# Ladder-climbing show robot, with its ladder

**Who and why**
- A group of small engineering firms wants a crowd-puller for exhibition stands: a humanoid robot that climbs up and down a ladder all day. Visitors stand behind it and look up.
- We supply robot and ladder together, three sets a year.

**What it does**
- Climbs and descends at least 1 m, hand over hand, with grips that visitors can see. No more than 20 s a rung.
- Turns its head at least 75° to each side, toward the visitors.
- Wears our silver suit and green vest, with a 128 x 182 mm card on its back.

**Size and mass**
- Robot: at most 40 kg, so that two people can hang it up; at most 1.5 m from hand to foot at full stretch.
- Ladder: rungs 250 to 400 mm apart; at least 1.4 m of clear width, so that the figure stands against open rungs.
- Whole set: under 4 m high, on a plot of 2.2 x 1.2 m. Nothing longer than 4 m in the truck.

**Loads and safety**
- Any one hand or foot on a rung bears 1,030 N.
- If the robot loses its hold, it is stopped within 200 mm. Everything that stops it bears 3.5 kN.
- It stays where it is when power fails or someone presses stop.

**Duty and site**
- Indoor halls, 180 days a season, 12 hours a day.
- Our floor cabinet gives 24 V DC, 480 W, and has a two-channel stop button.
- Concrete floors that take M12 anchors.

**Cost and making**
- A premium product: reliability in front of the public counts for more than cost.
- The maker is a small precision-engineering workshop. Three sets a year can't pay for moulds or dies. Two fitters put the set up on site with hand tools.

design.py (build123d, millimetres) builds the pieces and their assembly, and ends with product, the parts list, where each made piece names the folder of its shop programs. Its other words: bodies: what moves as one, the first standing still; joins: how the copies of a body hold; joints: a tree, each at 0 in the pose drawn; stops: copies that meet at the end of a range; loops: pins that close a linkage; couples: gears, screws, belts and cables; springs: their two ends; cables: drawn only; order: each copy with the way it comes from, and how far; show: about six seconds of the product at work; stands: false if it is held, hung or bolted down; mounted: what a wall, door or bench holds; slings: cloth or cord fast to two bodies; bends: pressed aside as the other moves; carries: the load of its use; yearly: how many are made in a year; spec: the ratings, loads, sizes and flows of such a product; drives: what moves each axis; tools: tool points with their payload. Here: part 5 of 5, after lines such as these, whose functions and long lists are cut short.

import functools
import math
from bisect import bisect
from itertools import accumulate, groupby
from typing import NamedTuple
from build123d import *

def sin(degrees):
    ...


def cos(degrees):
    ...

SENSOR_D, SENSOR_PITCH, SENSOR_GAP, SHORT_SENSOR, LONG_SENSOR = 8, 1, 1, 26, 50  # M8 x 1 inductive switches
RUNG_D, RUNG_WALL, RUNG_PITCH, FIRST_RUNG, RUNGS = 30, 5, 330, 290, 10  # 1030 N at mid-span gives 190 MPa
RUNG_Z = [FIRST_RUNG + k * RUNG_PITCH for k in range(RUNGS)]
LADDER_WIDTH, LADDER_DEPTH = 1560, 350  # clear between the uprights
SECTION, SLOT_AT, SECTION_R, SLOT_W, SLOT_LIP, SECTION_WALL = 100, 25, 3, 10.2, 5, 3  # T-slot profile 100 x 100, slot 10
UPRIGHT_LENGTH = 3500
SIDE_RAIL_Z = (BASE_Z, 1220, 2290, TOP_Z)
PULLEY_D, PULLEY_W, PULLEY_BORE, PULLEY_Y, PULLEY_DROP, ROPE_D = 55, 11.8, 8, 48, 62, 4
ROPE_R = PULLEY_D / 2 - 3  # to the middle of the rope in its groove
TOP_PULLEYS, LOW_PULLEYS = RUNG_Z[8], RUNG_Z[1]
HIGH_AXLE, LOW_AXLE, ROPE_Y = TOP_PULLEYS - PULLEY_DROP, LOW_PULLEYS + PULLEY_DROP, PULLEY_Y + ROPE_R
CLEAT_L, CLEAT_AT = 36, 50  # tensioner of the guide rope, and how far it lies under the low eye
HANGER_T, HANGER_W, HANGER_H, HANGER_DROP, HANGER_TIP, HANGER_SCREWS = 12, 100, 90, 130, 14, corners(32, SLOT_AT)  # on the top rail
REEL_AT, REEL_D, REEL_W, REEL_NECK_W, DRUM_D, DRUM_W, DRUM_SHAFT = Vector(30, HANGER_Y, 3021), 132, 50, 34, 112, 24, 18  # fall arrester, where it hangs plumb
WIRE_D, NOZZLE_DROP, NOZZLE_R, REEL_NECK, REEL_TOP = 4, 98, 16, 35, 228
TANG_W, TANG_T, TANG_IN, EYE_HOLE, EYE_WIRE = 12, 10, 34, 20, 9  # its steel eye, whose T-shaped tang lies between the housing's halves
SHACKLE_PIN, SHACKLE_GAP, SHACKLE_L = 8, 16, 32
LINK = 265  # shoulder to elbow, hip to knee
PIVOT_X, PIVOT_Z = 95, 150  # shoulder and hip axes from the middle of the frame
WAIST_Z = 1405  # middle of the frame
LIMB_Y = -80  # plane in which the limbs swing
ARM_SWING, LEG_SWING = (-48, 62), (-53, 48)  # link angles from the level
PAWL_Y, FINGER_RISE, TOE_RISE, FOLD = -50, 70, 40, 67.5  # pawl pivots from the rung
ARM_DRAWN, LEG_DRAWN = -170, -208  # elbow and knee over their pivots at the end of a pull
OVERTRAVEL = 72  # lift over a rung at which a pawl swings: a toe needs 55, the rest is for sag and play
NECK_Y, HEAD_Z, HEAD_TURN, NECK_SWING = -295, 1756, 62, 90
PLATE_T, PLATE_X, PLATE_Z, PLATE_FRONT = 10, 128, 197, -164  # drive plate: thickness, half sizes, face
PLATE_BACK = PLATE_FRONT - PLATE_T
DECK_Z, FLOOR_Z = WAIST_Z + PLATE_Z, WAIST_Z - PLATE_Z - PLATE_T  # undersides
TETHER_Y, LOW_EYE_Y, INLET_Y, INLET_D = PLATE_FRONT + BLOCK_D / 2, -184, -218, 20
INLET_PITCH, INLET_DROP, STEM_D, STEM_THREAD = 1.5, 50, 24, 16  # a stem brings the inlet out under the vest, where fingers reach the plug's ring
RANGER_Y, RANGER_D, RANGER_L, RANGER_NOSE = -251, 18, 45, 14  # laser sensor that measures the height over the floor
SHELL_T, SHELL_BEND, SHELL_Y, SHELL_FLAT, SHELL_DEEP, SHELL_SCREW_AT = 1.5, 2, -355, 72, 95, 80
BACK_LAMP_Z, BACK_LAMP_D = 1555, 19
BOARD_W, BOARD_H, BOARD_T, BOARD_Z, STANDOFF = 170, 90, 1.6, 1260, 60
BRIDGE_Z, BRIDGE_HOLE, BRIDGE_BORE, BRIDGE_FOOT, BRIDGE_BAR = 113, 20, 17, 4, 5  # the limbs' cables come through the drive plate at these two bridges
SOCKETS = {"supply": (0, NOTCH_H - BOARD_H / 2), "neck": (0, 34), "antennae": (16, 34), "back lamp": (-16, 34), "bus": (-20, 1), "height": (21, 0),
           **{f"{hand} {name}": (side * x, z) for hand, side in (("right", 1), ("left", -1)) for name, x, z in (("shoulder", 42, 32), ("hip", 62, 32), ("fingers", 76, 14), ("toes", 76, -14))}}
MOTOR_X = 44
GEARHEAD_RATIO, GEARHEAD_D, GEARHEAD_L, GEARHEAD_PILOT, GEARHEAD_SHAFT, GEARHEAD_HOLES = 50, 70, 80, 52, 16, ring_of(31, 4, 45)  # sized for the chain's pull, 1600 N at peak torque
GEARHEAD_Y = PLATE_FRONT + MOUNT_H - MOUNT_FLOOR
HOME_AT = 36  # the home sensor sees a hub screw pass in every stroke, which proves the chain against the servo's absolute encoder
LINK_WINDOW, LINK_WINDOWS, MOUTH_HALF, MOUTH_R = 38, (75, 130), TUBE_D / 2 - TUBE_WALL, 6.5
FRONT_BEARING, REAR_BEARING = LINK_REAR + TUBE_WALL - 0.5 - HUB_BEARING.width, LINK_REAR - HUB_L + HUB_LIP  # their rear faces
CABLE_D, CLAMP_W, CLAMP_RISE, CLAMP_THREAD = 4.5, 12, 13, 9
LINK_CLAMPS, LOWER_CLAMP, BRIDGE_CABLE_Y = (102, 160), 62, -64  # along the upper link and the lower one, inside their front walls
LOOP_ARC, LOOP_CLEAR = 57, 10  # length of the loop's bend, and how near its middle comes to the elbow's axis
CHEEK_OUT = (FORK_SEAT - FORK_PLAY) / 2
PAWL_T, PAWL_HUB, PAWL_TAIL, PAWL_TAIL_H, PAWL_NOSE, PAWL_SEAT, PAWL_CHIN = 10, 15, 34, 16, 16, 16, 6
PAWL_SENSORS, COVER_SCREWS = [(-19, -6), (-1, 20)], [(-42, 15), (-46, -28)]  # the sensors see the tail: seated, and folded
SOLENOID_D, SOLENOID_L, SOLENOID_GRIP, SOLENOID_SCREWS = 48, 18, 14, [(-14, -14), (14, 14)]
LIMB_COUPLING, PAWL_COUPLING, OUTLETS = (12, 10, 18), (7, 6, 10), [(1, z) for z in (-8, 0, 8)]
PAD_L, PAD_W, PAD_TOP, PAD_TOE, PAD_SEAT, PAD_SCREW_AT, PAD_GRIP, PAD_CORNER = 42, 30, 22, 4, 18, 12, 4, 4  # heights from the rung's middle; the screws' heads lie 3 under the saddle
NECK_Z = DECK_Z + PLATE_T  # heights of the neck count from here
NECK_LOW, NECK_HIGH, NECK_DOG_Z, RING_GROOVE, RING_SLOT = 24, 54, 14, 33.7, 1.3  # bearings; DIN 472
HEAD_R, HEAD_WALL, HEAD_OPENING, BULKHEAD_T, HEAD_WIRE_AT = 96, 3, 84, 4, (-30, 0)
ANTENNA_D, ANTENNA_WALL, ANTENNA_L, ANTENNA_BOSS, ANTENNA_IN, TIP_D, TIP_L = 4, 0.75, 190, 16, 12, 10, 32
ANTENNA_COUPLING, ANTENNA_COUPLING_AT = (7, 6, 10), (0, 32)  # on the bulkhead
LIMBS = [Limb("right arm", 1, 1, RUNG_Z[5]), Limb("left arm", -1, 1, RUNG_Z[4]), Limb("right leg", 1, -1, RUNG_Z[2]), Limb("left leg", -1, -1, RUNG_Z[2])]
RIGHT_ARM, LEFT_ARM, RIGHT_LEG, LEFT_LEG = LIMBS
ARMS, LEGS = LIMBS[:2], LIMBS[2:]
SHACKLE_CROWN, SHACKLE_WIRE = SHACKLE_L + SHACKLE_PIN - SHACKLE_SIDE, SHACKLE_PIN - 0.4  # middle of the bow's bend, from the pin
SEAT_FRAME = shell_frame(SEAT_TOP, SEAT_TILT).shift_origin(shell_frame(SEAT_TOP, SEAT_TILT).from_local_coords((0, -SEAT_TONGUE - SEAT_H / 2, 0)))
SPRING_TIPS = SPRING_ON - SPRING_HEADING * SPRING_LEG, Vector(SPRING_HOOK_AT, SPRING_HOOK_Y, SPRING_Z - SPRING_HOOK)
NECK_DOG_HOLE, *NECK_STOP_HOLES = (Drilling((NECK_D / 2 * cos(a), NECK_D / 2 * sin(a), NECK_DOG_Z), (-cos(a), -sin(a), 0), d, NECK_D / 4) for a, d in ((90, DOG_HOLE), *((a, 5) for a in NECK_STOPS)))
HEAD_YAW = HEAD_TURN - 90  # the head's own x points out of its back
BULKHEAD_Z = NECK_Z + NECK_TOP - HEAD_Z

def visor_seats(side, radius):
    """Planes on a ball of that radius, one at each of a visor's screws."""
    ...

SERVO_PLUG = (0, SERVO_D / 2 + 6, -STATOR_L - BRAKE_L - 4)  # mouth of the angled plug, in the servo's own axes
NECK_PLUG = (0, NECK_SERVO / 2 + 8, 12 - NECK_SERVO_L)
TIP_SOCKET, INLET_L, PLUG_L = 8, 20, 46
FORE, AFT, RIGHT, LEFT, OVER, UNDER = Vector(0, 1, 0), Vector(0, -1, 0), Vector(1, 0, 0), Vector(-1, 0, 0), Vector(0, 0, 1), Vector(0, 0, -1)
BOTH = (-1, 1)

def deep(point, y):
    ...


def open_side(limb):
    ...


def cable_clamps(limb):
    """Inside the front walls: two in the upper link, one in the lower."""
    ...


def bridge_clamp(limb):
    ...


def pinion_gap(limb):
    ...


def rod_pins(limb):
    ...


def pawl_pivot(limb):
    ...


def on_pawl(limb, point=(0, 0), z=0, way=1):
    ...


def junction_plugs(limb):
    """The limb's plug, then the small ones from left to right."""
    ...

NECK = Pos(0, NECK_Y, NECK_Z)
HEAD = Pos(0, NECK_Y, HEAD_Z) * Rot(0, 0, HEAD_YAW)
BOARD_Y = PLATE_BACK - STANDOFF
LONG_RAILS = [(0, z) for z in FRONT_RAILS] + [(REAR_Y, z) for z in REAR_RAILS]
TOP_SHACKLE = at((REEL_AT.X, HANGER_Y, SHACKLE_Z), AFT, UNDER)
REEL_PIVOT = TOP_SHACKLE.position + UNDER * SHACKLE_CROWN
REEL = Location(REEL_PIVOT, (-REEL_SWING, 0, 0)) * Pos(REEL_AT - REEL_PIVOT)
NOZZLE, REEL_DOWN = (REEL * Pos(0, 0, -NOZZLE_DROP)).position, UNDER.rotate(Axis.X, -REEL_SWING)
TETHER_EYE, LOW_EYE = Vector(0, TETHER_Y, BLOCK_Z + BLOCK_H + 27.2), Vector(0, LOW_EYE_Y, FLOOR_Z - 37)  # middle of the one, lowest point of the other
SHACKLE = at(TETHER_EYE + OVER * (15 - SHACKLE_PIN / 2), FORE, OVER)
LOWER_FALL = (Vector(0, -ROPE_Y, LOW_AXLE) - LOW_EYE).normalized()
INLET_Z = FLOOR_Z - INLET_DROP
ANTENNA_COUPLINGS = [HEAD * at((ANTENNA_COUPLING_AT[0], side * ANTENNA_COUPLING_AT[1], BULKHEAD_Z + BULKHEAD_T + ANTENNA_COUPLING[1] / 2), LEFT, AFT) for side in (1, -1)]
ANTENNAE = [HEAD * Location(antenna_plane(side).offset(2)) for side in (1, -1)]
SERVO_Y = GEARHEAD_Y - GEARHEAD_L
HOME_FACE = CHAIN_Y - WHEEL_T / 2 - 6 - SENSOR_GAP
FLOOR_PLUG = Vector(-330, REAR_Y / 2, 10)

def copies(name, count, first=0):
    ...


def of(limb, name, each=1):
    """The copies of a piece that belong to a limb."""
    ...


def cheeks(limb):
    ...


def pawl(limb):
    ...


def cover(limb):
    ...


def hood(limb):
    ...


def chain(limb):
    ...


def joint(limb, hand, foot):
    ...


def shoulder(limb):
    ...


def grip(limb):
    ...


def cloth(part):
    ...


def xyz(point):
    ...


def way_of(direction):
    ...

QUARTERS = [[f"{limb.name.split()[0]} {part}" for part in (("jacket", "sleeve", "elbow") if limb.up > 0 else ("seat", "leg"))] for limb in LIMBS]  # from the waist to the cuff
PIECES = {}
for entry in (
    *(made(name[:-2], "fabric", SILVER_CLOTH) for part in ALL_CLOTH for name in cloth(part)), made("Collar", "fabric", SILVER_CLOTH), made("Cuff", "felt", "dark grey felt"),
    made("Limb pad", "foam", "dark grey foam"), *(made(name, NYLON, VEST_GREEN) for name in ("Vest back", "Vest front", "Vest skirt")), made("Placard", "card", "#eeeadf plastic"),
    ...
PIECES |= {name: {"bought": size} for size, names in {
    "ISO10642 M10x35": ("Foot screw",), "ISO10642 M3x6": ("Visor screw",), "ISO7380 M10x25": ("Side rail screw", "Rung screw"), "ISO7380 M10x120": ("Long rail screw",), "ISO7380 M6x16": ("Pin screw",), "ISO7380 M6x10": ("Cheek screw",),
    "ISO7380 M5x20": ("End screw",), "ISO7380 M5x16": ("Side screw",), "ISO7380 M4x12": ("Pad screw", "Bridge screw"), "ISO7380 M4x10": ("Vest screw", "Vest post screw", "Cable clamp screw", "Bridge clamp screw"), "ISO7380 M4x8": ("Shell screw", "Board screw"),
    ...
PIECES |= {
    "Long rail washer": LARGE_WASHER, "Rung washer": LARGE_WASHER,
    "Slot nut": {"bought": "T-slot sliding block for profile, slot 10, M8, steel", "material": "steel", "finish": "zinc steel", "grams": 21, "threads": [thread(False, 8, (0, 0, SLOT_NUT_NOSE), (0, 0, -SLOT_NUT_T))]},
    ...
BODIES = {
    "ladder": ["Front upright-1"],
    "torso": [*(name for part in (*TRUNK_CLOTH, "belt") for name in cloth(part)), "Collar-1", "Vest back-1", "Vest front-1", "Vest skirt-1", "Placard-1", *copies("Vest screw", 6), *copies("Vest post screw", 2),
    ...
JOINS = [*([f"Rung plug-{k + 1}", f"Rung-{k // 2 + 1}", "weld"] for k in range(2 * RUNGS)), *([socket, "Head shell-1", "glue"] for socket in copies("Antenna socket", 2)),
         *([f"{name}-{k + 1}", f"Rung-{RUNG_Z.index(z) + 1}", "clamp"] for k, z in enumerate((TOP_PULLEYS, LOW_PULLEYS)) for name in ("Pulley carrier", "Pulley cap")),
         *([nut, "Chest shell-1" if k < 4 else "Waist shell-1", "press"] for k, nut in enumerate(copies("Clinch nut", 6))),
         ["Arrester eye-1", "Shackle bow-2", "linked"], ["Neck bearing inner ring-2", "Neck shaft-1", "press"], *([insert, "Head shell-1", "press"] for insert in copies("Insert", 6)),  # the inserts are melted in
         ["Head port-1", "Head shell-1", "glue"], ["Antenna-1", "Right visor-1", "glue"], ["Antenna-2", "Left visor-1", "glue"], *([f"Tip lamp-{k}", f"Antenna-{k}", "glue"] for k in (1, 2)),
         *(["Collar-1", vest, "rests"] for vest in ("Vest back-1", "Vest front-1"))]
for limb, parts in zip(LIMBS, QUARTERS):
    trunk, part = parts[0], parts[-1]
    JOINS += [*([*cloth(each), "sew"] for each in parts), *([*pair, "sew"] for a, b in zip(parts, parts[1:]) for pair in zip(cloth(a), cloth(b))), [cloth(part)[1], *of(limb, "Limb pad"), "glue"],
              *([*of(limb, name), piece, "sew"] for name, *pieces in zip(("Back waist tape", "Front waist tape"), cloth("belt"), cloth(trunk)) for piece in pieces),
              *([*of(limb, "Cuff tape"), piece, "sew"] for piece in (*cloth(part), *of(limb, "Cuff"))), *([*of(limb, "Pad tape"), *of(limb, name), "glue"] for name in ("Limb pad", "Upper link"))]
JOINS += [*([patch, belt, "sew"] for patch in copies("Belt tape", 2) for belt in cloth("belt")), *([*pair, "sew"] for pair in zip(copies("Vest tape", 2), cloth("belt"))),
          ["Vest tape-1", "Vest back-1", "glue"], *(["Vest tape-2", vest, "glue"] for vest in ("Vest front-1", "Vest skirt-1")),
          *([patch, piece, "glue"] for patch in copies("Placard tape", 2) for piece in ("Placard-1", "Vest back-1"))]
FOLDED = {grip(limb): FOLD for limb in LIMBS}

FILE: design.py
# "climb" is the wire that the arrester pays out. The limbs lift and carry the robot; the drum only winds the wire in and out, until a fall locks it.
# A fall of 100 mm (34 J) then ends in 21 mm more at 2 kN, which go through eye, shackle, hanger and top rail, and through no rung.
JOINTS = [{"name": "climb", "type": "cord", "on": "ladder", "moves": "torso", "at": xyz(NOZZLE), "axis": [0, 0, -1], "range": [-3 * RUNG_PITCH, RUNG_PITCH], "after": FOLDED},
          {"name": "arrester drum", "type": "hinge", "on": "ladder", "moves": "arrester drum", "at": xyz(REEL.position), "axis": [1, 0, 0], "holds_by": ["Arrester case-1", "Arrester drum-1"]},
          {"name": "neck", "type": "hinge", "on": "torso", "moves": "head", "at": [0, NECK_Y, NECK_Z + NECK_HIGH], "axis": [0, 0, 1], "range": [-NECK_SWING - HEAD_TURN, NECK_SWING - HEAD_TURN]}]
DRIVES = [{"joint": "neck", "by": ["Neck servo case-1", "Neck servo output-1"], "rated": 2, "peak": 2.7, "speed": 45}]

COUPLES = [{"follows": "arrester drum", "drive": "climb", "ratio": round(360 / math.pi / (DRUM_D + WIRE_D), 4), "cable": True}]
LOOPS, SLINGS, SPRINGS = [], [], []
for limb, parts in zip(LIMBS, QUARTERS):
    mine, limb_cloth = functools.partial(of, limb), [panel for part in parts[1:] for panel in cloth(part)]
    link, lower, rod, latch, sprocket, motor = (f"{limb.name} {part}" for part in ("upper link", "lower link", "guide rod", "pawl", "pinion", "rotor"))
    BODIES["torso"] += [chain(limb), mine("Rod end ball", 2)[0], *(copy for name, each in (
        ("Motor mount", 1), ("Mount washer", 4), ("Mount screw", 4), ("Gearhead case", 1), ("Gearhead screw", 4), ("Servo stator", 1), ("Servo brake", 1), ("Servo controller", 1), ("Servo screw", 4), ("Chain guard", 1), ("Guard screw", 2),
        ("Home sensor", 1), ("Home sensor nut", 1), ("Axle", 1), ("Axle screw", 4), ("Hub bearing inner ring", 2), ("Inner spacer", 1), ("Lever spacer", 1), ("Anchor lever", 1), ("Lever key", 1), ("Lever circlip", 1),
        ("Ball spacer", 1), ("Lever washer", 1), ("Lever screw", 1)) for copy in mine(name, each))]
    BODIES[link] = [copy for name, each in (("Upper link", 1), ("Hub", 1), ("Hub bearing outer ring", 2), ("Outer spacer", 1), ("Chain wheel", 1), ("Hub screw", 4), ("Nut plate", 1), ("Elbow bearing inner ring", 2),
                                            ("Elbow spacer", 1), ("Elbow pin", 1), ("Pin cap", 1), ("Pin screw", 1), ("Pad tape", 1), ("Limb pad", 1)) for copy in mine(name, each)] + limb_cloth
    BODIES[lower] = [*cheeks(limb), cover(limb), mine("Rod end ball", 2)[1], *(copy for name, each in (
        ("Lower link", 1), ("Bearing cup", 2), ("Elbow bearing outer ring", 2), ("Dowel", 1), ("Dowel sleeve", 2), ("Cuff", 1), ("Cheek screw", 4), ("Pawl bush", 2), ("Stop pin", 1), ("Pawl spring", 1), ("Solenoid case", 1),
        ("Solenoid screw", 2), ("Pawl sensor", 2), ("Pawl sensor nut", 2), ("Cover screw", 4), ("Buffer pin", 1), ("Urethane buffer", 1), ("Solenoid dowel", 2),
        ("Limb socket", 1), ("Socket screw", 2), ("Limb plug", 1), ("Pawl plug", 3), ("Cuff tape", 1)) for copy in mine(name, each))]
    for name in ("Cable clamp", "Cable clamp screw"):
        BODIES[link] += mine(name, 3)[:2]
        BODIES[lower] += mine(name, 3)[2:]
    BODIES[rod] = mine("Guide rod") + mine("Rod end", 2) + mine("Jam nut", 2)
    BODIES[latch] = [pawl(limb), hood(limb), *mine("Pawl pin"), *mine("Pawl key"), *mine("Rung pad"), *mine("Pad screw", 2), *mine("Hood screw"), *mine("Solenoid armature")]
    BODIES[sprocket] = mine("Pinion") + mine("Gearhead output") + mine("Pinion key") + mine("Pinion screw")
    BODIES[motor] = mine("Servo rotor") + mine("Gearhead input") + mine("Clamp screw")
    JOINS += [*([ring, *mine("Hub"), "press"] for ring in mine("Hub bearing outer ring", 2)), *([dowel, cheeks(limb)[1], "press"] for dowel in mine("Solenoid dowel", 2)),
              *([cup, *mine("Lower link"), "press"] for cup in mine("Bearing cup", 2)), *([*pair, "press"] for pair in zip(mine("Elbow bearing outer ring", 2), mine("Bearing cup", 2))),
              [*mine("Dowel"), *mine("Lower link"), "press"], *([*pair, "press"] for pair in zip(mine("Pawl bush", 2), cheeks(limb))), *([*mine(pin), cheek, "press"] for pin in ("Stop pin", "Buffer pin") for cheek in cheeks(limb)),
              [*mine("Pawl pin"), pawl(limb), "press"], [*mine("Cuff"), *mine("Lower link"), "glue"], [*mine("Gearhead input"), *mine("Servo rotor"), "clamp"],
              [*mine("Pin cap"), *mine("Upper link"), "press"], *([plug, *mine("Limb socket"), "press"] for plug in mine("Limb plug") + mine("Pawl plug", 3))]
    hinge = {"type": "hinge", "axis": [0, -limb.side, 0]}
    first = {grip(limb): FOLD} | ({grip(LEFT_ARM): FOLD, shoulder(LEFT_ARM): 60} if limb == LEFT_LEG else {})  # the left arm makes room for the knee
    JOINTS += [{"name": shoulder(limb), **hinge, "on": "torso", "moves": link, "at": xyz(deep(limb.pivot, FRONT_BEARING)), "after": first,
                "range": [round(end - limb.angle, 1) for end in (ARM_SWING if limb.up > 0 else LEG_SWING)]},
               {"name": joint(limb, "elbow", "knee"), **hinge, "on": link, "moves": lower, "at": xyz(limb.elbow)},
               {"name": rod, **hinge, "on": "torso", "moves": rod, "at": xyz(rod_pins(limb)[0])},
               {"name": grip(limb), "type": "hinge", "on": lower, "moves": latch, "at": xyz(pawl_pivot(limb)), "axis": [-1, 0, 0], "range": [0, FOLD], "after": {"climb": -OVERTRAVEL}},
               {"name": sprocket, **hinge, "on": "torso", "moves": sprocket, "at": xyz(deep(limb.motor, GEARHEAD_Y))},
               {"name": motor, **hinge, "on": "torso", "moves": motor, "at": xyz(deep(limb.motor, SERVO_Y))}]
    SLINGS += [[panel, link, lower if part == parts[-1] else "torso"] for part in parts for panel in cloth(part)]
    SPRINGS += [{"copy": mine("Pawl spring")[0], **{end: [body, xyz((on_pawl(limb) * Pos(tip)).position)] for end, body, tip in zip(("from", "to"), (lower, latch), SPRING_TIPS)}}]
    LOOPS += [{"between": [rod, lower], "at": xyz(rod_pins(limb)[1]), "axis": [0, 1, 0]}]
    COUPLES += [{"follows": sprocket, "drive": shoulder(limb), "between": mine("Pinion") + mine("Chain wheel"), "belt": chain(limb)},
                {"follows": motor, "drive": sprocket, "ratio": GEARHEAD_RATIO, "between": mine("Gearhead input") + mine("Gearhead output"), "unit": True}]
    DRIVES += [{"joint": shoulder(limb), "by": mine("Servo stator") + mine("Servo rotor"), "rated": 62, "peak": 95, "speed": 80, "brake": True},
               {"joint": grip(limb), "by": mine("Solenoid case") + mine("Solenoid armature"), "rated": 0.2, "peak": 0.25, "speed": 700}]  # with the coil 60 K warm, and cold; a folded pawl asks 0.135
BRUSHED = [("right jacket", cover(RIGHT_ARM)), *(("right sleeve", piece) for piece in (cover(RIGHT_ARM), *cheeks(RIGHT_ARM))), *((joint(limb, "", "seat"), piece(limb)) for limb in LEGS for piece in (cover, hood))]
CRUMPLED = [("right sleeve", "right seat"), ("right elbow", "right seat"), ("left leg", "left jacket"), ("right leg", "belt"), ("left leg", "belt")]
BRUSHED += [(joint(limb, "", "leg"), tape) for limb in LEGS for tape in (f"Belt tape-{BOTH.index(limb.side) + 1}", *(copy for each in LIMBS if each.side == limb.side for copy in of(each, "Back waist tape") + of(each, "Front waist tape")))]
BENDS = [*([panel, piece] for part, piece in BRUSHED for panel in cloth(part)), *([a, b] for parts in CRUMPLED for a, b in zip(*map(cloth, parts)))]


# ---------------------------------------------------------------- order of assembly
def put(names, way=None, travel=0, **more):
    step = {"put": [names] if isinstance(names, str) else list(names), **more}
    return step | ({"from": way_of(way), "travel": travel} if way is not None else {})


def group(name, *steps):
    return {"group": name, "steps": list(steps)}


def rings(limb, name, k):
    return [of(limb, f"{name} bearing {ring} ring", 2)[k] for ring in ("inner", "outer")]


def build_side_rail(k):
    return group(f"side rail {k + 1}", put(f"Side rail-{k + 1}"), put(copies("Side rail screw", 4, 8 * k), AFT, 30), put(copies("Side rail screw", 4, 8 * k + 4), FORE, 30))


def slide_in(name, z):
    return put(name, UNDER, z + SECTION) if z < UPRIGHT_LENGTH / 2 else put(name, OVER, UPRIGHT_LENGTH - z + SECTION)


def build_side(k):
    """A side frame is built once, lying on trestles, and travels whole. Its rails slide along the uprights' slots on the heads of their screws, which are then tightened."""
    return group(f"ladder side {k + 1}", put(f"Front upright-{k + 1}"), *(slide_in(f"@side rail {4 * k + n + 1}", SIDE_RAIL_Z[n]) for n in (1, 0, 2, 3)), put(f"Rear upright-{k + 1}", OVER, UPRIGHT_LENGTH + SECTION),
                 put(copies("Foot plate", 2, 2 * k), UNDER, 30), put(copies("Foot screw", 8, 8 * k), UNDER, 50))


def bolt_side(k):
    """On site, long rails and rungs are bolted to the side frames from outside."""
    bolts = 4 * len(LONG_RAILS)
    return [put(copies(name, count, k * count), RIGHT * BOTH[k], 130) for name, count in (("Crush sleeve", bolts), ("Long rail washer", bolts), ("Long rail screw", bolts), ("Rung washer", RUNGS), ("Rung screw", RUNGS))]


def build_limb(limb):
    mine, tube, name = functools.partial(of, limb), OVER * limb.up, limb.name
    return [
        group(f"{name} pawl", put(mine("Pawl pin")), put(mine("Pawl key"), FORE, 15), put(pawl(limb), RIGHT, 40), put(mine("Rung pad"), UNDER, 30), put(mine("Pad screw", 2), UNDER, 40)),
        group(f"{name} cheek 1", put(cheeks(limb)[0]), put(mine("Pawl bush", 2)[0], RIGHT, 15), put(mine("Limb socket"), RIGHT, 15), put(mine("Socket screw", 2), LEFT, 15)),
        group(f"{name} cheek 2", put(cheeks(limb)[1]), put(mine("Pawl bush", 2)[1], LEFT, 15), put(mine("Solenoid dowel", 2), RIGHT, 15)),
        group(f"{name} cuff", put(mine("Cuff")), put(mine("Cuff tape"), -tube, 15)),
        group(f"{name} fork", put(f"@{name} cheek 1"), put(mine("Stop pin") + mine("Buffer pin"), RIGHT, 20), put(mine("Urethane buffer"), RIGHT, 45),
              put(f"@{name} pawl", RIGHT, 50), put(mine("Pawl spring"), RIGHT, 30), put(f"@{name} cheek 2", RIGHT, 25),
              put(mine("Solenoid case") + mine("Solenoid armature"), RIGHT, 20), put(mine("Solenoid screw", 2), RIGHT, 30), put(mine("Pawl sensor", 2), LEFT, 30), put(mine("Pawl sensor nut", 2), LEFT, 20),
              put(mine("Pawl plug", 3), AFT, 15), put(hood(limb), (0, 1, 0.3), 120), put(mine("Hood screw"), RIGHT, 50)),
        group(f"{name} guide", put(mine("Guide rod")), *(step for k, way in enumerate(BOTH) for step in (put(mine("Jam nut", 2)[k], limb.along * way, 25), put([mine("Rod end", 2)[k], mine("Rod end ball", 2)[k]], limb.along * way, 25))),
              put(mine("Ball spacer"), AFT, 15), put(mine("Anchor lever"), AFT, 20), put(mine("Lever washer"), FORE, 10), put(mine("Lever screw"), FORE, 35)),
        group(f"{name} lower", put(mine("Lower link")), *(put(mine("Bearing cup", 2)[k], FORE * way, 20) for k, way in enumerate(BOTH)),
              put(rings(limb, "Elbow", 0), AFT, 20), put(mine("Elbow spacer"), FORE, 55), put(rings(limb, "Elbow", 1), FORE, 20),
              put(mine("Cable clamp", 3)[2], tube, 70), put(mine("Cable clamp screw", 3)[2], FORE, 15), put(f"@{name} cuff", tube, 40),
              put(f"@{name} fork", tube, 60), put(mine("Cheek screw", 4)[:2], LEFT, 40), put(mine("Cheek screw", 4)[2:], RIGHT, 40),
              put(f"@{name} guide", path=[xyz(-tube * 14), xyz(-limb.along * 70)]), put(mine("Dowel sleeve", 2), RIGHT * limb.side, 40), put(mine("Dowel"), FORE, 60)),
        group(f"{name} hub", put(mine("Hub")), put(rings(limb, "Hub", 0), FORE, 60), put(mine("Outer spacer"), FORE, 50), put(mine("Inner spacer"), FORE, 50), put(rings(limb, "Hub", 1), FORE, 25), put(mine("Chain wheel"), AFT, 50)),
        group(name, put(mine("Upper link")), put(mine("Nut plate"), -limb.along, 80), put(f"@{name} hub", AFT, 20), put(mine("Hub screw", 4), AFT, 65), put(mine("Lever spacer"), FORE, 70),
              put(f"@{name} lower", limb.along, 340), put(mine("Pin cap"), AFT, 15), put(mine("Elbow pin"), FORE, 75), put(mine("Pin screw"), AFT, 25), put(mine("Pad tape"), FORE, 20), put(mine("Limb pad"), FORE, 20),
              # The limb's cable is a made-up lead. It is drawn through both links, clamped at its marks and plugged in.
              *(put(clamp, path=[xyz(limb.along * (window - s)), [0, 30, 0]]) for clamp, s, window in zip(mine("Cable clamp", 3), LINK_CLAMPS, LINK_WINDOWS)),
              put(mine("Cable clamp screw", 3)[:2], FORE, 15), put(mine("Limb plug"), path=[xyz(-tube * 10), [0, -30, 0]])),
    ]


def sew_quarter(limb, parts):
    """Its fronts are sewn to each other, then its backs to them."""
    backs, fronts = zip(*map(cloth, parts[::-1]))
    return group(f"{limb.name} suit", put(fronts[0]), *(put(panel, FORE, 60) for panel in fronts[1:]), *(put(panel, AFT, 60) for panel in backs))


ON_RUNGS = {z: [put(f"@pulleys {k + 1}", way, 40), put(f"Pulley cap-{k + 1}", -way, 40), put(copies("Cap screw", 2, 2 * k), -way, 45)] for k, (z, way) in enumerate(((TOP_PULLEYS, UNDER), (LOW_PULLEYS, OVER)))}
VISOR_SEATS = [Plane(HEAD * Location(seat)) for side in (1, -1) for seat in visor_seats(side, HEAD_R)]
ORDER = [
    *(build_side_rail(k) for k in range(8)), build_side(0), build_side(1),
    group("arrester", put(["Arrester case-1", "Arrester drum-1", "Arrester eye-1"]),
          put("Shackle bow-2", turn={"at": xyz(REEL_PIVOT), "axis": [1, 0, 0], "angle": 90}, path=[[0, 0, (SHACKLE_WIRE - EYE_HOLE) / 2], [0, 60, 0]])),
    group("top rail", put("Long rail-2"), *(put(f"Slot nut-{k + 1}", RIGHT * x, LADDER_WIDTH / 2 + 20) for k, (x, _) in enumerate(HANGER_SCREWS)), put("Hanger-1", AFT, 30), put(copies("Hanger screw", 4), AFT, 40)),
    *(group(f"pulleys {k + 1}", put(f"Pulley carrier-{k + 1}"), put(copies("Pulley", 2, 2 * k), RIGHT, 20), put(copies("Pulley screw", 2, 2 * k), RIGHT, 35)) for k in (0, 1)),
    *(group(f"rung {k + 1}", put(f"Rung-{k + 1}"), put(f"Rung plug-{2 * k + 1}", LEFT, 40), put(f"Rung plug-{2 * k + 2}", RIGHT, 40), *ON_RUNGS.get(z, [])) for k, z in enumerate(RUNG_Z)),
    put("@ladder side 1"), put("@top rail", RIGHT, 30), *(put(f"Long rail-{k}", RIGHT, 30) for k in (1, 3, 4, 5)), *(put(f"@rung {k + 1}", RIGHT, 120) for k in range(RUNGS)), *bolt_side(0),
    put("@ladder side 2", RIGHT, 180), *bolt_side(1), put("@arrester", RIGHT, 80), put("Shackle pin-2", AFT, 50),
    *(step for limb in LIMBS for step in build_limb(limb)),
    *(group(f"{limb.name} drive", put(of(limb, "Gearhead case") + of(limb, "Gearhead output") + of(limb, "Gearhead input")),
            put(of(limb, "Servo stator") + of(limb, "Servo rotor") + of(limb, "Servo brake") + of(limb, "Servo controller"), AFT, 40), put(of(limb, "Servo screw", 4), AFT, 130),
            put(of(limb, "Clamp screw"), UNDER * limb.up, 50), put(of(limb, "Pinion key"), pinion_gap(limb), 40)) for limb in LIMBS),
    # The shaft slides through both bearings. Only its last 9 mm are pressed, against the inner spacer and a tube under the lower inner ring.
    group("neck", put("Neck housing-1"), put(["Neck bearing inner ring-1", "Neck bearing outer ring-1"], OVER, 60), put("Neck spacer-1", OVER, 50), put("Neck inner spacer-1", OVER, 50),
          put(["Neck bearing inner ring-2", "Neck bearing outer ring-2"], OVER, 30),
          put("Neck bore circlip-1", OVER, 20), put("Neck shaft-1", OVER, 80), put("Neck shaft circlip-1", UNDER, 40), *(put(f"Neck stop screw-{k + 1}", -Vector(hole.way), 25) for k, hole in enumerate(NECK_STOP_HOLES))),
    group("deck", put("Deck-1"), put(["Neck servo case-1", "Neck servo output-1"], UNDER, 45), put(copies("Neck servo screw", 4), OVER, 35), put("@neck", OVER, 35), put(copies("Neck screw", 4), OVER, 95),
          put("Neck set screw-1", FORE, 40)),
    group("floor", put("Floor plate-1"), put("Low eye-1", UNDER, 25), put("Inlet stem-1", UNDER, 35), put("Inlet nut-1", OVER, 20), put("Inlet-1", UNDER, 35),
          put("Height sensor-1", OVER, 40), put("Height sensor nut-1", UNDER, 70), put("Height sensor nut-2", OVER, 35)),
    group("chest", put("Chest shell-1"), put(copies("Clinch nut", 4), FORE, 110), put("Back lamp-1", AFT, 40), put("Back lamp nut-1", FORE, 110)),
    group("head shell", put("Head shell-1"), *(put(f"Insert-{k + 1}", seat.z_dir, 10) for k, seat in enumerate(VISOR_SEATS)),
          *(put([f"Antenna socket-{k}", f"Antenna plug-{k}"], OVER, 170) for k in (1, 2))),
    group("waist", put("Waist shell-1"), put(copies("Clinch nut", 2, 4), FORE, 110)),
    *(group(f"bridge {k + 1}", put(f"Cable bridge-{k + 1}"), put(copies("Bridge clamp", 2, 2 * k), FORE, 20), put(copies("Bridge clamp screw", 2, 2 * k), AFT, 15)) for k in (0, 1)),
    group("belt back", put(cloth("belt")[0]), *(put(name, FORE, 300) for name in copies("Back waist tape", 4) + copies("Belt tape", 2)), put("Vest tape-1", AFT, 10)),
    group("belt front", put(cloth("belt")[1]), *(put(name, AFT, 60) for name in copies("Front waist tape", 4)), put("Vest tape-2", FORE, 10)),
    *map(sew_quarter, LIMBS, QUARTERS),
    group("robot", put("Drive plate-1"), put(copies("Axle", 4), AFT, 100), put(copies("Axle screw", 16), AFT, 30), put(copies("Home sensor", 4), AFT, 60), put(copies("Home sensor nut", 4), AFT, 25),
          put("Tether block-1", FORE, 100), put(copies("Block screw", 4), AFT, 40), put(copies("Motor mount", 4), FORE, 100), put(copies("Mount washer", 16), AFT, 40), put(copies("Mount screw", 16), AFT, 40),
          *(step for limb in LIMBS for step in (put(f"@{limb.name} drive", AFT, 80), put(of(limb, "Gearhead screw", 4), FORE, 85), put(of(limb, "Pinion"), FORE, 70), put(of(limb, "Pinion screw"), pinion_gap(limb), 12))),
          put(copies("Chain guard", 4), FORE, 90), put(copies("Guard screw", 8), FORE, 90),
          # A mandrel through the link's front bore holds the lever in line until the axle pushes it out. Each drive is then drawn along its slots until its chain is taut, and screwed tight from behind.
          *(step for limb in LIMBS for step in (put(f"@{limb.name}", FORE, 220), put(of(limb, "Lever key"), FORE, 70), put(of(limb, "Lever circlip"), FORE, 60), put(chain(limb), in_place="wound"))),
          put("@bridge 1", FORE, 130), put("@bridge 2", FORE, 130), put(copies("Bridge screw", 2), FORE, 130),
          put("@deck", OVER, 130), put("@floor", UNDER, 50), put(copies("End screw", 4), UNDER, 40), put(copies("End screw", 4, 4), OVER, 40), put(copies("Standoff", 6), AFT, 200), put("Board-1", AFT, 130),
          put(copies("Board screw", 6), AFT, 130), put("Side plate-1", LEFT, 60), put("Side plate-2", RIGHT, 60), put(copies("Side screw", 7), LEFT, 40), put(copies("Side screw", 7, 7), RIGHT, 40),
          put("@chest", AFT, 110), put("@waist", AFT, 110), put("Seat shell-1", -SEAT_FRAME.z_dir, 110), put(copies("Shell screw", 6), LEFT, 25), put(copies("Shell screw", 6, 6), RIGHT, 25),
          put("@belt back", AFT, 320), put("@belt front", FORE, 80), *(put(f"@{limb.name} suit", in_place="threaded") for limb in LIMBS),  # the hems stretch over the forks; each pad is glued to its cloth at the first fitting
          put("Vest back-1", AFT, 120), put("Vest front-1", path=[[0, 0, 20], [0, 300, 0]]), put("Vest skirt-1", UNDER, 320), put(copies("Vest screw", 6), AFT, 25), put(copies("Vest post screw", 2), OVER, 40),
          *(step for limb in LIMBS for step in (put(cover(limb), AFT, 150), put(of(limb, "Cover screw", 4)[:2], LEFT, 60), put(of(limb, "Cover screw", 4)[2:], RIGHT, 60))),
          put(copies("Placard tape", 2), AFT, 10), put("Placard-1", AFT, 20), put("Collar-1", OVER, 70), put("Tether eye-1", OVER, 40),
          put("@head shell", OVER, 50), put(copies("Head screw", 4), OVER, 180), put("Head port-1", (cos(HEAD_YAW), sin(HEAD_YAW), 0), 20),
          *(put(f"{side} visor-1", (-way * sin(HEAD_YAW), way * cos(HEAD_YAW), 0), 110) for side, way in (("Right", 1), ("Left", -1))),
          *(put(f"Visor screw-{k + 1}", seat.z_dir, 15) for k, seat in enumerate(VISOR_SEATS)),
          *(put(f"{name}-{k + 1}", Plane(place).z_dir, 25) for k, place in enumerate(ANTENNAE) for name in ("Antenna", "Tip lamp"))),
    put("@robot", path=[[0, 0, 35], [0, -400, 0]]), put("Shackle bow-1", OVER, 40), put("Shackle pin-1", FORE, 40), put("Rope cleat-1", LOWER_FALL, 40), put("Plug-1", UNDER, 60), put("Plug-2", OVER, 50),
]


# ---------------------------------------------------------------- the climb
PULL_SPEED, REACH_SPEED, PAWL_TIME = 30, 70, 0.3  # degrees a second under load and free; seconds for a pawl's stroke


def climbing():
    """One cycle, at the drives' own speed; with ramps and the checks of each grip it takes 14 seconds for a rung.
    All four pull; a limb that is drawn in lifts off its rung, folds its pawl, passes the next rung and settles on it."""
    steps, lift, climbed, clear = [], {limb: limb.lift for limb in LIMBS}, 0, 0.6
    angle = lambda high: math.degrees(math.asin(high / LINK))
    turn = lambda limb, high: {shoulder(limb): round(angle(high) - limb.angle, 2)}
    look = lambda: round(-(NECK_SWING + HEAD_TURN - 10) * climbed / (LEFT_ARM.lift - ARM_DRAWN + RUNG_PITCH), 1)

    def pull(limb, low):
        nonlocal climbed
        by = lift[limb] - low
        parts = math.ceil(by / 24)
        for _ in range(parts):
            climbed += by / parts
            widest = max(angle(high) - angle(high - by / parts) for high in lift.values())
            for each in LIMBS:
                lift[each] -= by / parts
            steps.append({"move": {"climb": round(-climbed - clear, 2), "neck": look(), **{name: to for each in LIMBS for name, to in turn(each, lift[each]).items()}},
                          "seconds": round(widest / PULL_SPEED, 2), "steady": True})

    def swing(limb, high, more=()):
        steps.append({"move": turn(limb, high) | dict(more), "seconds": round(abs(angle(high) - angle(lift[limb])) / REACH_SPEED, 2), "steady": True})
        lift[limb] = high

    def reach(limb):
        low = lift[limb]
        swing(limb, low + OVERTRAVEL)
        swing(limb, low + 170, {grip(limb): FOLD})
        swing(limb, low + RUNG_PITCH + OVERTRAVEL)
        steps.append({"move": {grip(limb): 0}, "seconds": PAWL_TIME})
        swing(limb, low + RUNG_PITCH)

    for limb in (LEFT_ARM, RIGHT_LEG, LEFT_LEG, RIGHT_ARM):
        pull(limb, ARM_DRAWN if limb.up > 0 else LEG_DRAWN)
        reach(limb)
    return [{"light": True, "seconds": 0.2}, *steps]


# ---------------------------------------------------------------- electrics
# 24 V 20 A: from the floor cabinet (left out), where it is fused and the stop button's safety relay cuts it, through the umbilical to the inlet and J1.
#   Without it the pawls spring back over the rungs. From 29 V on a shunt of 30 W on the board takes what the descent gives back, 27 W for 3 s in each cycle.
# Stop loop: 24 V leave J14 behind a resettable fuse of 1.85 A, and come back as lines A and B, each through its own contacts of the safety relay; they go on to J2 to J6.
#   A alone feeds the four brake coils (1.2 A) and one safe-torque-off input of each servo, B the other. The open contacts part both from the motors' rail, so a descent can't keep them up:
#   the button takes the torque off and closes the brakes, whatever the sequencer does. The sequencer reads A, and waits for a new start.
# Brakes: between line A and the coils lies a switch on the board, which is off at power-up, after a stop and while the sequencer is in reset. The sequencer turns it on once all four
#   servos report that they hold, and off at a servo's alarm or silence and before it takes their torque off. A two-way suppressor across the coils takes their energy as they close.
#   A stop loses nothing: the five encoders are absolute over all their turns without power, and the height sensor tells the rung. No axis moves to find its zero.
# 24 V 4 A, four times, each behind a 5 A fuse: J2 to J5 and a 6 mm cable (2 x 0.75 mm2, 4 x 0.25 for brake and stop lines, and the RS-485 pair) to each limb's servo. The controller
#   on its back drives the motor, and reads the encoder and the home sensor, whose lead goes to the same plug; a mark that is missed stops the climb.
# 24 V 1 A, behind a 2 A fuse: J6 and a 5 mm cable, with the stop lines, to the neck servo.
# 24 V 3.3 A, behind a 5 A fuse: J7 to J10 (5 A a contact) and a 4.5 mm drag-chain cable (2 x 0.5 and 4 x 0.14 mm2), with a plug at each end, to the junction block in each fork.
#   Four clamps hold it, and it is changed whole. The solenoid and the sensors for seated and folded each plug into the block.
#   Each solenoid has a MOSFET, a diode and a resettable fuse of 1.1 A, which trips within seconds if it stays on. One works at a time: 3 A for 0.3 s, then chopped
#   to 1.5 A for 1.5 s, 3.5 W over a cycle. A limb lets go only when the three other pawls are seated and carry, and passes a rung only when its own is folded.
# 24 V 40 mA at most, three times, each behind a resettable fuse of 0.1 A for its thin lead: J11 to the back lamp and J12 to the antennae's lamps, a MOSFET each;
#   J13 to the height sensor, which also ends the climb at both ends of the ladder.
# 5 V 1 A: a converter on the board, for the sequencer and the bus driver. The bus goes on to the cabinet through J14.
def cable(d, finish, *points):
    """points: (body, place) or (body, place, direction); without a direction it runs on from the point before to the one after."""
    places = [Vector(p[1]) for p in points]
    ways = [p[2] if len(p) > 2 else (places[k + 1] - places[k]).normalized() + (places[k] - places[k - 1]).normalized() for k, p in enumerate(points)]
    return {"d": d, "finish": finish, "through": [[p[0], xyz(place), way_of(way)] for p, place, way in zip(points, places, ways)]}


def inside(*places, side=1):
    return [("torso", (side * x, y, z)) for x, y, z in places]


def bend(body, start, heading, toward, radius):
    """A quarter circle, after its start."""
    return [(body, start + heading * radius * sin(a) + toward * radius * (1 - cos(a)), heading * cos(a) + toward * sin(a)) for a in (30, 60, 90)]


def u_turn(body, start, heading, across, radius):
    """Two quarter circles with a straight between them, which lead back on a line so far across."""
    toward = across.normalized()
    second = start + across + (heading - toward) * radius
    return [*bend(body, start, heading, toward, radius), (body, second, toward), *bend(body, second, toward, -heading, radius)]


def from_socket(name, aside=(0, 0)):
    """A cable's start in a socket of the board, and its way out of the plug."""
    x, z = (a + b for a, b in zip(SOCKETS[name], aside))
    return [("torso", (x, BOARD_Y - BOARD_T - out, BOARD_Z + z), AFT) for out in (0, 16)]


def into_servo(limb, aside):
    x, z = limb.side * (MOTOR_X + aside), limb.motor.Z - limb.up * SERVO_PLUG[1]
    return [("torso", (x, SERVO_Y + SERVO_PLUG[2] + out, z), AFT) for out in (18, 0)]


def servo_cable(limb):
    way = [(58, -288, 1293), (97, -294, 1324), (102, -262, 1385), (76, -268, 1418)] if limb.up > 0 else [(70, -279, 1297), (88, -286, 1322), (90, -262, 1360), (70, -266, 1386)]
    return cable(6, BLACK_LEAD, *from_socket(shoulder(limb)), *inside(*way, side=limb.side), *into_servo(limb, 4))


def home_lead(limb):
    x, z, end = limb.side * (PIVOT_X - HOME_AT), limb.pivot.Z, HOME_FACE - LONG_SENSOR
    way = [(59, -204, 1540), (82, -232, 1500), (82, -246, 1448), (50, -262, 1422)] if limb.up > 0 else [(60, -204, 1268), (72, -212, 1300), (82, -236, 1326), (77, -248, 1368), (48, -264, 1383)]
    return cable(LEAD_D, GREY_LEAD, ("torso", (x, end, z), AFT), *inside(*way, side=limb.side), *into_servo(limb, -5))


def through_clamp(body, place):
    return [(body, (place * Pos(x, 0, CLAMP_RISE)).position, Plane(place).x_dir) for x in (-CLAMP_W / 2, CLAMP_W / 2)]


def in_fork(limb, x, y, z):
    return (f"{limb.name} lower link", pawl_pivot(limb) + Vector(x, y, z))


def at_plug(limb, k, length, way):
    place = junction_plugs(limb)[k]
    return (f"{limb.name} lower link", (place * Pos(0, 0, -length / 2)).position, Plane(place).z_dir * way)


def elbow_loop(limb):
    """The slack swells toward the elbow's smooth spacer as the limb folds, and stays 15 or more off the edge of the lower link's mouth."""
    tube = OVER * limb.up
    crook, radius = (tube - limb.along).normalized(), LOOP_ARC / math.radians(limb.along.get_angle(tube))
    middle, y = limb.elbow + crook * (radius + LOOP_CLEAR), LIMB_Y + 11
    return [(f"{limb.name} {part} link", deep(middle - out * radius, y), way) for part, out, way in (("upper", open_side(limb), limb.along), ("upper", crook, limb.along + tube), ("lower", LEFT * limb.side, tube))]


def limb_cable(limb):
    """From the board through the bridge, over the limb's axis into the open end of the upper link, and round the elbow to the fork."""
    link, lower, z, (first, second, third) = f"{limb.name} upper link", f"{limb.name} lower link", WAIST_Z + limb.up * BRIDGE_Z, cable_clamps(limb)
    out = from_socket(grip(limb))
    turn = u_turn("torso", Vector(out[1][1]), AFT, Vector(limb.side * 31, 0, 12 if limb.up > 0 else 2), 15)
    behind = [(110, -226, 1304), (114, -216, 1380), (104, -208, 1485), (70, -205, 1514), (26, -205, z)] if limb.up > 0 else [(93, -224, 1255), (52, -219, 1260), (19, -209, 1276)]
    past_pawl = [in_fork(limb, *point) for point in ((11, -44, -114), (11, -59, -86), (7, -60, -56))] if limb.up > 0 else []
    return cable(CABLE_D, BLACK_LEAD, *out, *turn, *inside(*behind, side=limb.side), *(("torso", (limb.side * 4, y, z), FORE) for y in (PLATE_BACK - 8, PLATE_FRONT + 66)),
                 ("torso", (limb.side * 8, BRIDGE_CABLE_Y - 7, z + limb.up * 21), (limb.side * 0.4, 0.5, limb.up * 0.75)), *through_clamp("torso", bridge_clamp(limb)), ("torso", deep(limb.pivot, BRIDGE_CABLE_Y), RIGHT * limb.side + limb.along), *through_clamp(link, first), *through_clamp(link, second),
                 *elbow_loop(limb), *through_clamp(lower, third), *past_pawl, at_plug(limb, 0, LIMB_COUPLING[2], 1))


def pawl_lead(limb, k):
    """From its plug round the cheek's edge, to a sensor on the left (0, 1) or the solenoid on the right (2); nothing moves it."""
    body, start, _ = plug = at_plug(limb, k + 1, PAWL_COUPLING[2], -1)
    x, z = [(-30, -8), (-31, 3), (CHEEK_OUT + SOLENOID_L / 2, 0)][k]
    way = u_turn(body, start, AFT, deep(in_fork(limb, x, 0, z)[1], start.Y) - start, LEAD_BEND)
    if k == 2:
        return cable(LEAD_D, BLACK_LEAD, plug, *way, (*in_fork(limb, x, -SOLENOID_D / 2, z), FORE))
    u, v = PAWL_SENSORS[k]
    _, corner = in_fork(limb, -PAWL_T / 2 - SENSOR_GAP - SHORT_SENSOR - LEAD_BEND, u - LEAD_BEND, v)
    return cable(LEAD_D, GREY_LEAD, plug, *way, *([in_fork(limb, -38, -34, 6)] if k else []), (body, corner, FORE), *bend(body, corner, FORE, RIGHT, LEAD_BEND))


def on_coupling(k, z, way):
    place = ANTENNA_COUPLINGS[k]
    return ("head", (place * Pos(0, 0, z)).position, Plane(place).z_dir * way)


def in_head(x, y, z):
    return (HEAD * Pos(x, y, z)).position


def head_lead(k):
    """To an antenna's socket. It lies in a loose quarter turn round the neck, which is its slack for the head's swing."""
    apart = 1 - 2 * k
    round_neck = lambda body, angle, z: (body, ((31 + apart) * cos(angle), NECK_Y + (31 + apart) * sin(angle), z + apart))
    return cable(1.6, BLACK_LEAD, *from_socket("antennae", (2 * apart, 0)), *inside(*((x + 1.2 * apart, y, z) for x, y, z in ((10, -268, 1300), (5, -276, 1330), (5, -276, 1470), (30, -250, 1560), (34, -244, 1612), (30, -258, 1628)))),
                 round_neck("torso", 42, 1636), round_neck("torso", 75, 1652), round_neck("head", 125, 1664),
                 *(("head", in_head(HEAD_WIRE_AT[0], apart, BULKHEAD_Z + z), OVER) for z in (-6, BULKHEAD_T + 4)), ("head", in_head(-32, 18 * apart, BULKHEAD_Z + 18)), on_coupling(k, ANTENNA_COUPLING[2], -1))


def antenna_lead(k):
    """From its plug, with slack to lift the visor off."""
    place = ANTENNAE[k]
    return cable(1.6, BLACK_LEAD, on_coupling(k, -ANTENNA_COUPLING[2] / 2, -1), ("head", in_head(22, 30 - 60 * k, -36)), *(("head", (place * Pos(0, 0, z)).position, Plane(place).z_dir) for z in (-30, ANTENNA_L)))


def over_pulley(y, z, *angles):
    return [("ladder", (0, y + ROPE_R * cos(a), z + ROPE_R * sin(a)), (0, -sin(a), cos(a))) for a in angles]


BLACK_LEAD, GREY_LEAD, LEAD_D, LEAD_BEND = "black rubber", "grey plastic", 2.5, 8.5
ROPE_KNOT, WIRE_END = TETHER_EYE + Vector(-19, 0, 19), (SHACKLE * Pos(SHACKLE_L + 1.5 * SHACKLE_PIN, 0, 0)).position
UPPER_FALL = ROPE_KNOT - Vector(0, -ROPE_Y, HIGH_AXLE)
NECK_MOUTH = NECK * Pos(0, 0, -PLATE_T) * Pos(NECK_PLUG)

CABLES = [
    cable(WIRE_D, "grey steel", ("arrester drum", REEL.position + OVER * (DRUM_D + WIRE_D) / 2, AFT), *(("ladder", REEL.position + AFT.rotate(Axis.X, a) * (DRUM_D + WIRE_D) / 2, UNDER.rotate(Axis.X, a)) for a in (-45, 0, 40)),
          ("ladder", (REEL * Pos(0, -2.5, 12 - NOZZLE_DROP)).position, (0, 0.55, -1)), ("ladder", NOZZLE, REEL_DOWN), ("torso", WIRE_END, WIRE_END - NOZZLE)),  # the arrester's wire
    # The guide rope, a polyamide loop from eye to eye, is drawn to 150 N at its cleat. It pulls the robot to the middle with 0.36 N a mm or more, against some 10 N of unequal friction at the pads.
    cable(ROPE_D, "dark grey fabric", *(("torso", LOW_EYE + LOWER_FALL * down, LOWER_FALL) for down in (0, CLEAT_AT + CLEAT_L)), *over_pulley(-PULLEY_Y, LOW_AXLE, 193, 230, 270), *over_pulley(PULLEY_Y, LOW_AXLE, 270, 315, 0),
          *over_pulley(PULLEY_Y, HIGH_AXLE, 0, 45, 90), *over_pulley(-PULLEY_Y, HIGH_AXLE, 90, 135), ("ladder", (0, -ROPE_Y, HIGH_AXLE), UPPER_FALL), ("torso", ROPE_KNOT, UPPER_FALL)),
    cable(10, BLACK_LEAD, ("torso", (0, INLET_Y, INLET_Z - 3 - PLUG_L), UNDER), ("torso", (0, INLET_Y, INLET_Z - 140), UNDER), ("ladder", (0, INLET_Y + 20, 150), UNDER), ("ladder", (20, -70, 5.2), (0.3, 1, 0)),  # the umbilical
          *(("ladder", (x, y, 5.2)) for x, y in ((110, 80), (380, 90), (520, 210), (380, 335), (80, 300))), ("ladder", FLOOR_PLUG + RIGHT * 170 + UNDER * 4.8, LEFT), ("ladder", FLOOR_PLUG + RIGHT * PLUG_L, LEFT)),
    *(cable(3.6, finish, *(("torso", (x, INLET_Y, z), OVER) for z in (INLET_Z + INLET_L, FLOOR_Z + STEM_THREAD + 4)), *(("torso", (x, BOARD_Y - BOARD_T - 5, BOARD_Z + SOCKETS["supply"][1] + z), OVER) for z in (-2, 11)))
      for finish, x in (("red plastic", -2.85), (BLACK_LEAD, 2.85))),  # inlet to J1, 4 mm2
    cable(4, GREY_LEAD, *from_socket("bus"), *u_turn("torso", Vector(from_socket("bus")[1][1]), AFT, Vector(12, 0, -24), 13), ("torso", (-8, -229, 1237), FORE), *inside((-6, -218.5, 1232)),
          *(("torso", (-2, INLET_Y + 5, z), UNDER) for z in (FLOOR_Z + STEM_THREAD + 3, INLET_Z + INLET_L))),  # bus and stop loop
    cable(LEAD_D, GREY_LEAD, *from_socket("height"), *inside((12, -261, 1258), (2, -254, 1248)), ("torso", (0, RANGER_Y, FLOOR_Z - RANGER_NOSE + RANGER_L), UNDER)),
    *(lead(limb) for lead in (servo_cable, home_lead, limb_cable) for limb in LIMBS), *(pawl_lead(limb, k) for limb in LIMBS for k in range(3)),
    cable(5, BLACK_LEAD, *from_socket("neck"), *inside((0, -276, 1318), (0, -260, 1375), (0, -238, 1470), (2, -238, 1498)), ("torso", NECK_MOUTH.position + RIGHT * 3, AFT)),
    cable(2, BLACK_LEAD, *from_socket("back lamp"), *inside((-9, -272, 1298), (-3, -310, 1340), (0, -328, 1480)), ("torso", (0, -318.5, 1546.5), OVER), *inside((0, -321, 1552.5)), ("torso", (0, SHELL_Y + 28, BACK_LAMP_Z), AFT)),
    *(lead(k) for lead in (head_lead, antenna_lead) for k in (0, 1)),
]

product = {
    "name": "Ladder-climbing show humanoid on its ladder",
    "yearly": 3,
    "pieces": PIECES,
    "bodies": BODIES,
    "joins": JOINS,
    "joints": JOINTS,
    "loops": LOOPS,
    "couples": COUPLES,
    "stops": [{"joint": grip(limb), "at": end, "between": [pawl(limb), *of(limb, stop)]} for limb in LIMBS for end, stop in ((0, "Stop pin"), (FOLD, "Urethane buffer"))],
    "drives": DRIVES,
    "tools": [{"on": cheeks(limb)[0], "at": xyz((limb.elbow.X, 0, limb.rung)), "payload_kg": 17.5} for limb in LIMBS],  # it carries nothing: a hook's load is the robot, shared by two at least
    "slings": SLINGS,
    "bends": BENDS,
    "springs": SPRINGS,
    "cables": CABLES,
    "order": ORDER,
    "show": climbing(),
    "stands": False,
    "mounted": copies("Foot plate", 4),
    "carries": [{"on": ["Rung-6"], "newtons": 1030}],
    "spec": {"grams": 35000 + 240000, "volts": 24, "watts": 480,
             "loads": [{"on": "Tether eye-1", "newtons": 3500, "way": [0, 0, 1]},
                       {"on": "Hanger-1", "newtons": 3500, "way": way_of(WIRE_END + OVER * 3 * RUNG_PITCH - TOP_SHACKLE.position), "at": xyz(TOP_SHACKLE.position)},  # a fall from the top of the climb
                       *({"on": pawl(limb), "newtons": 1030, "way": [0, 0, 1], "at": xyz((limb.elbow.X, 0, limb.rung + PAD_TOP))} for limb in (RIGHT_ARM, RIGHT_LEG))]},
}
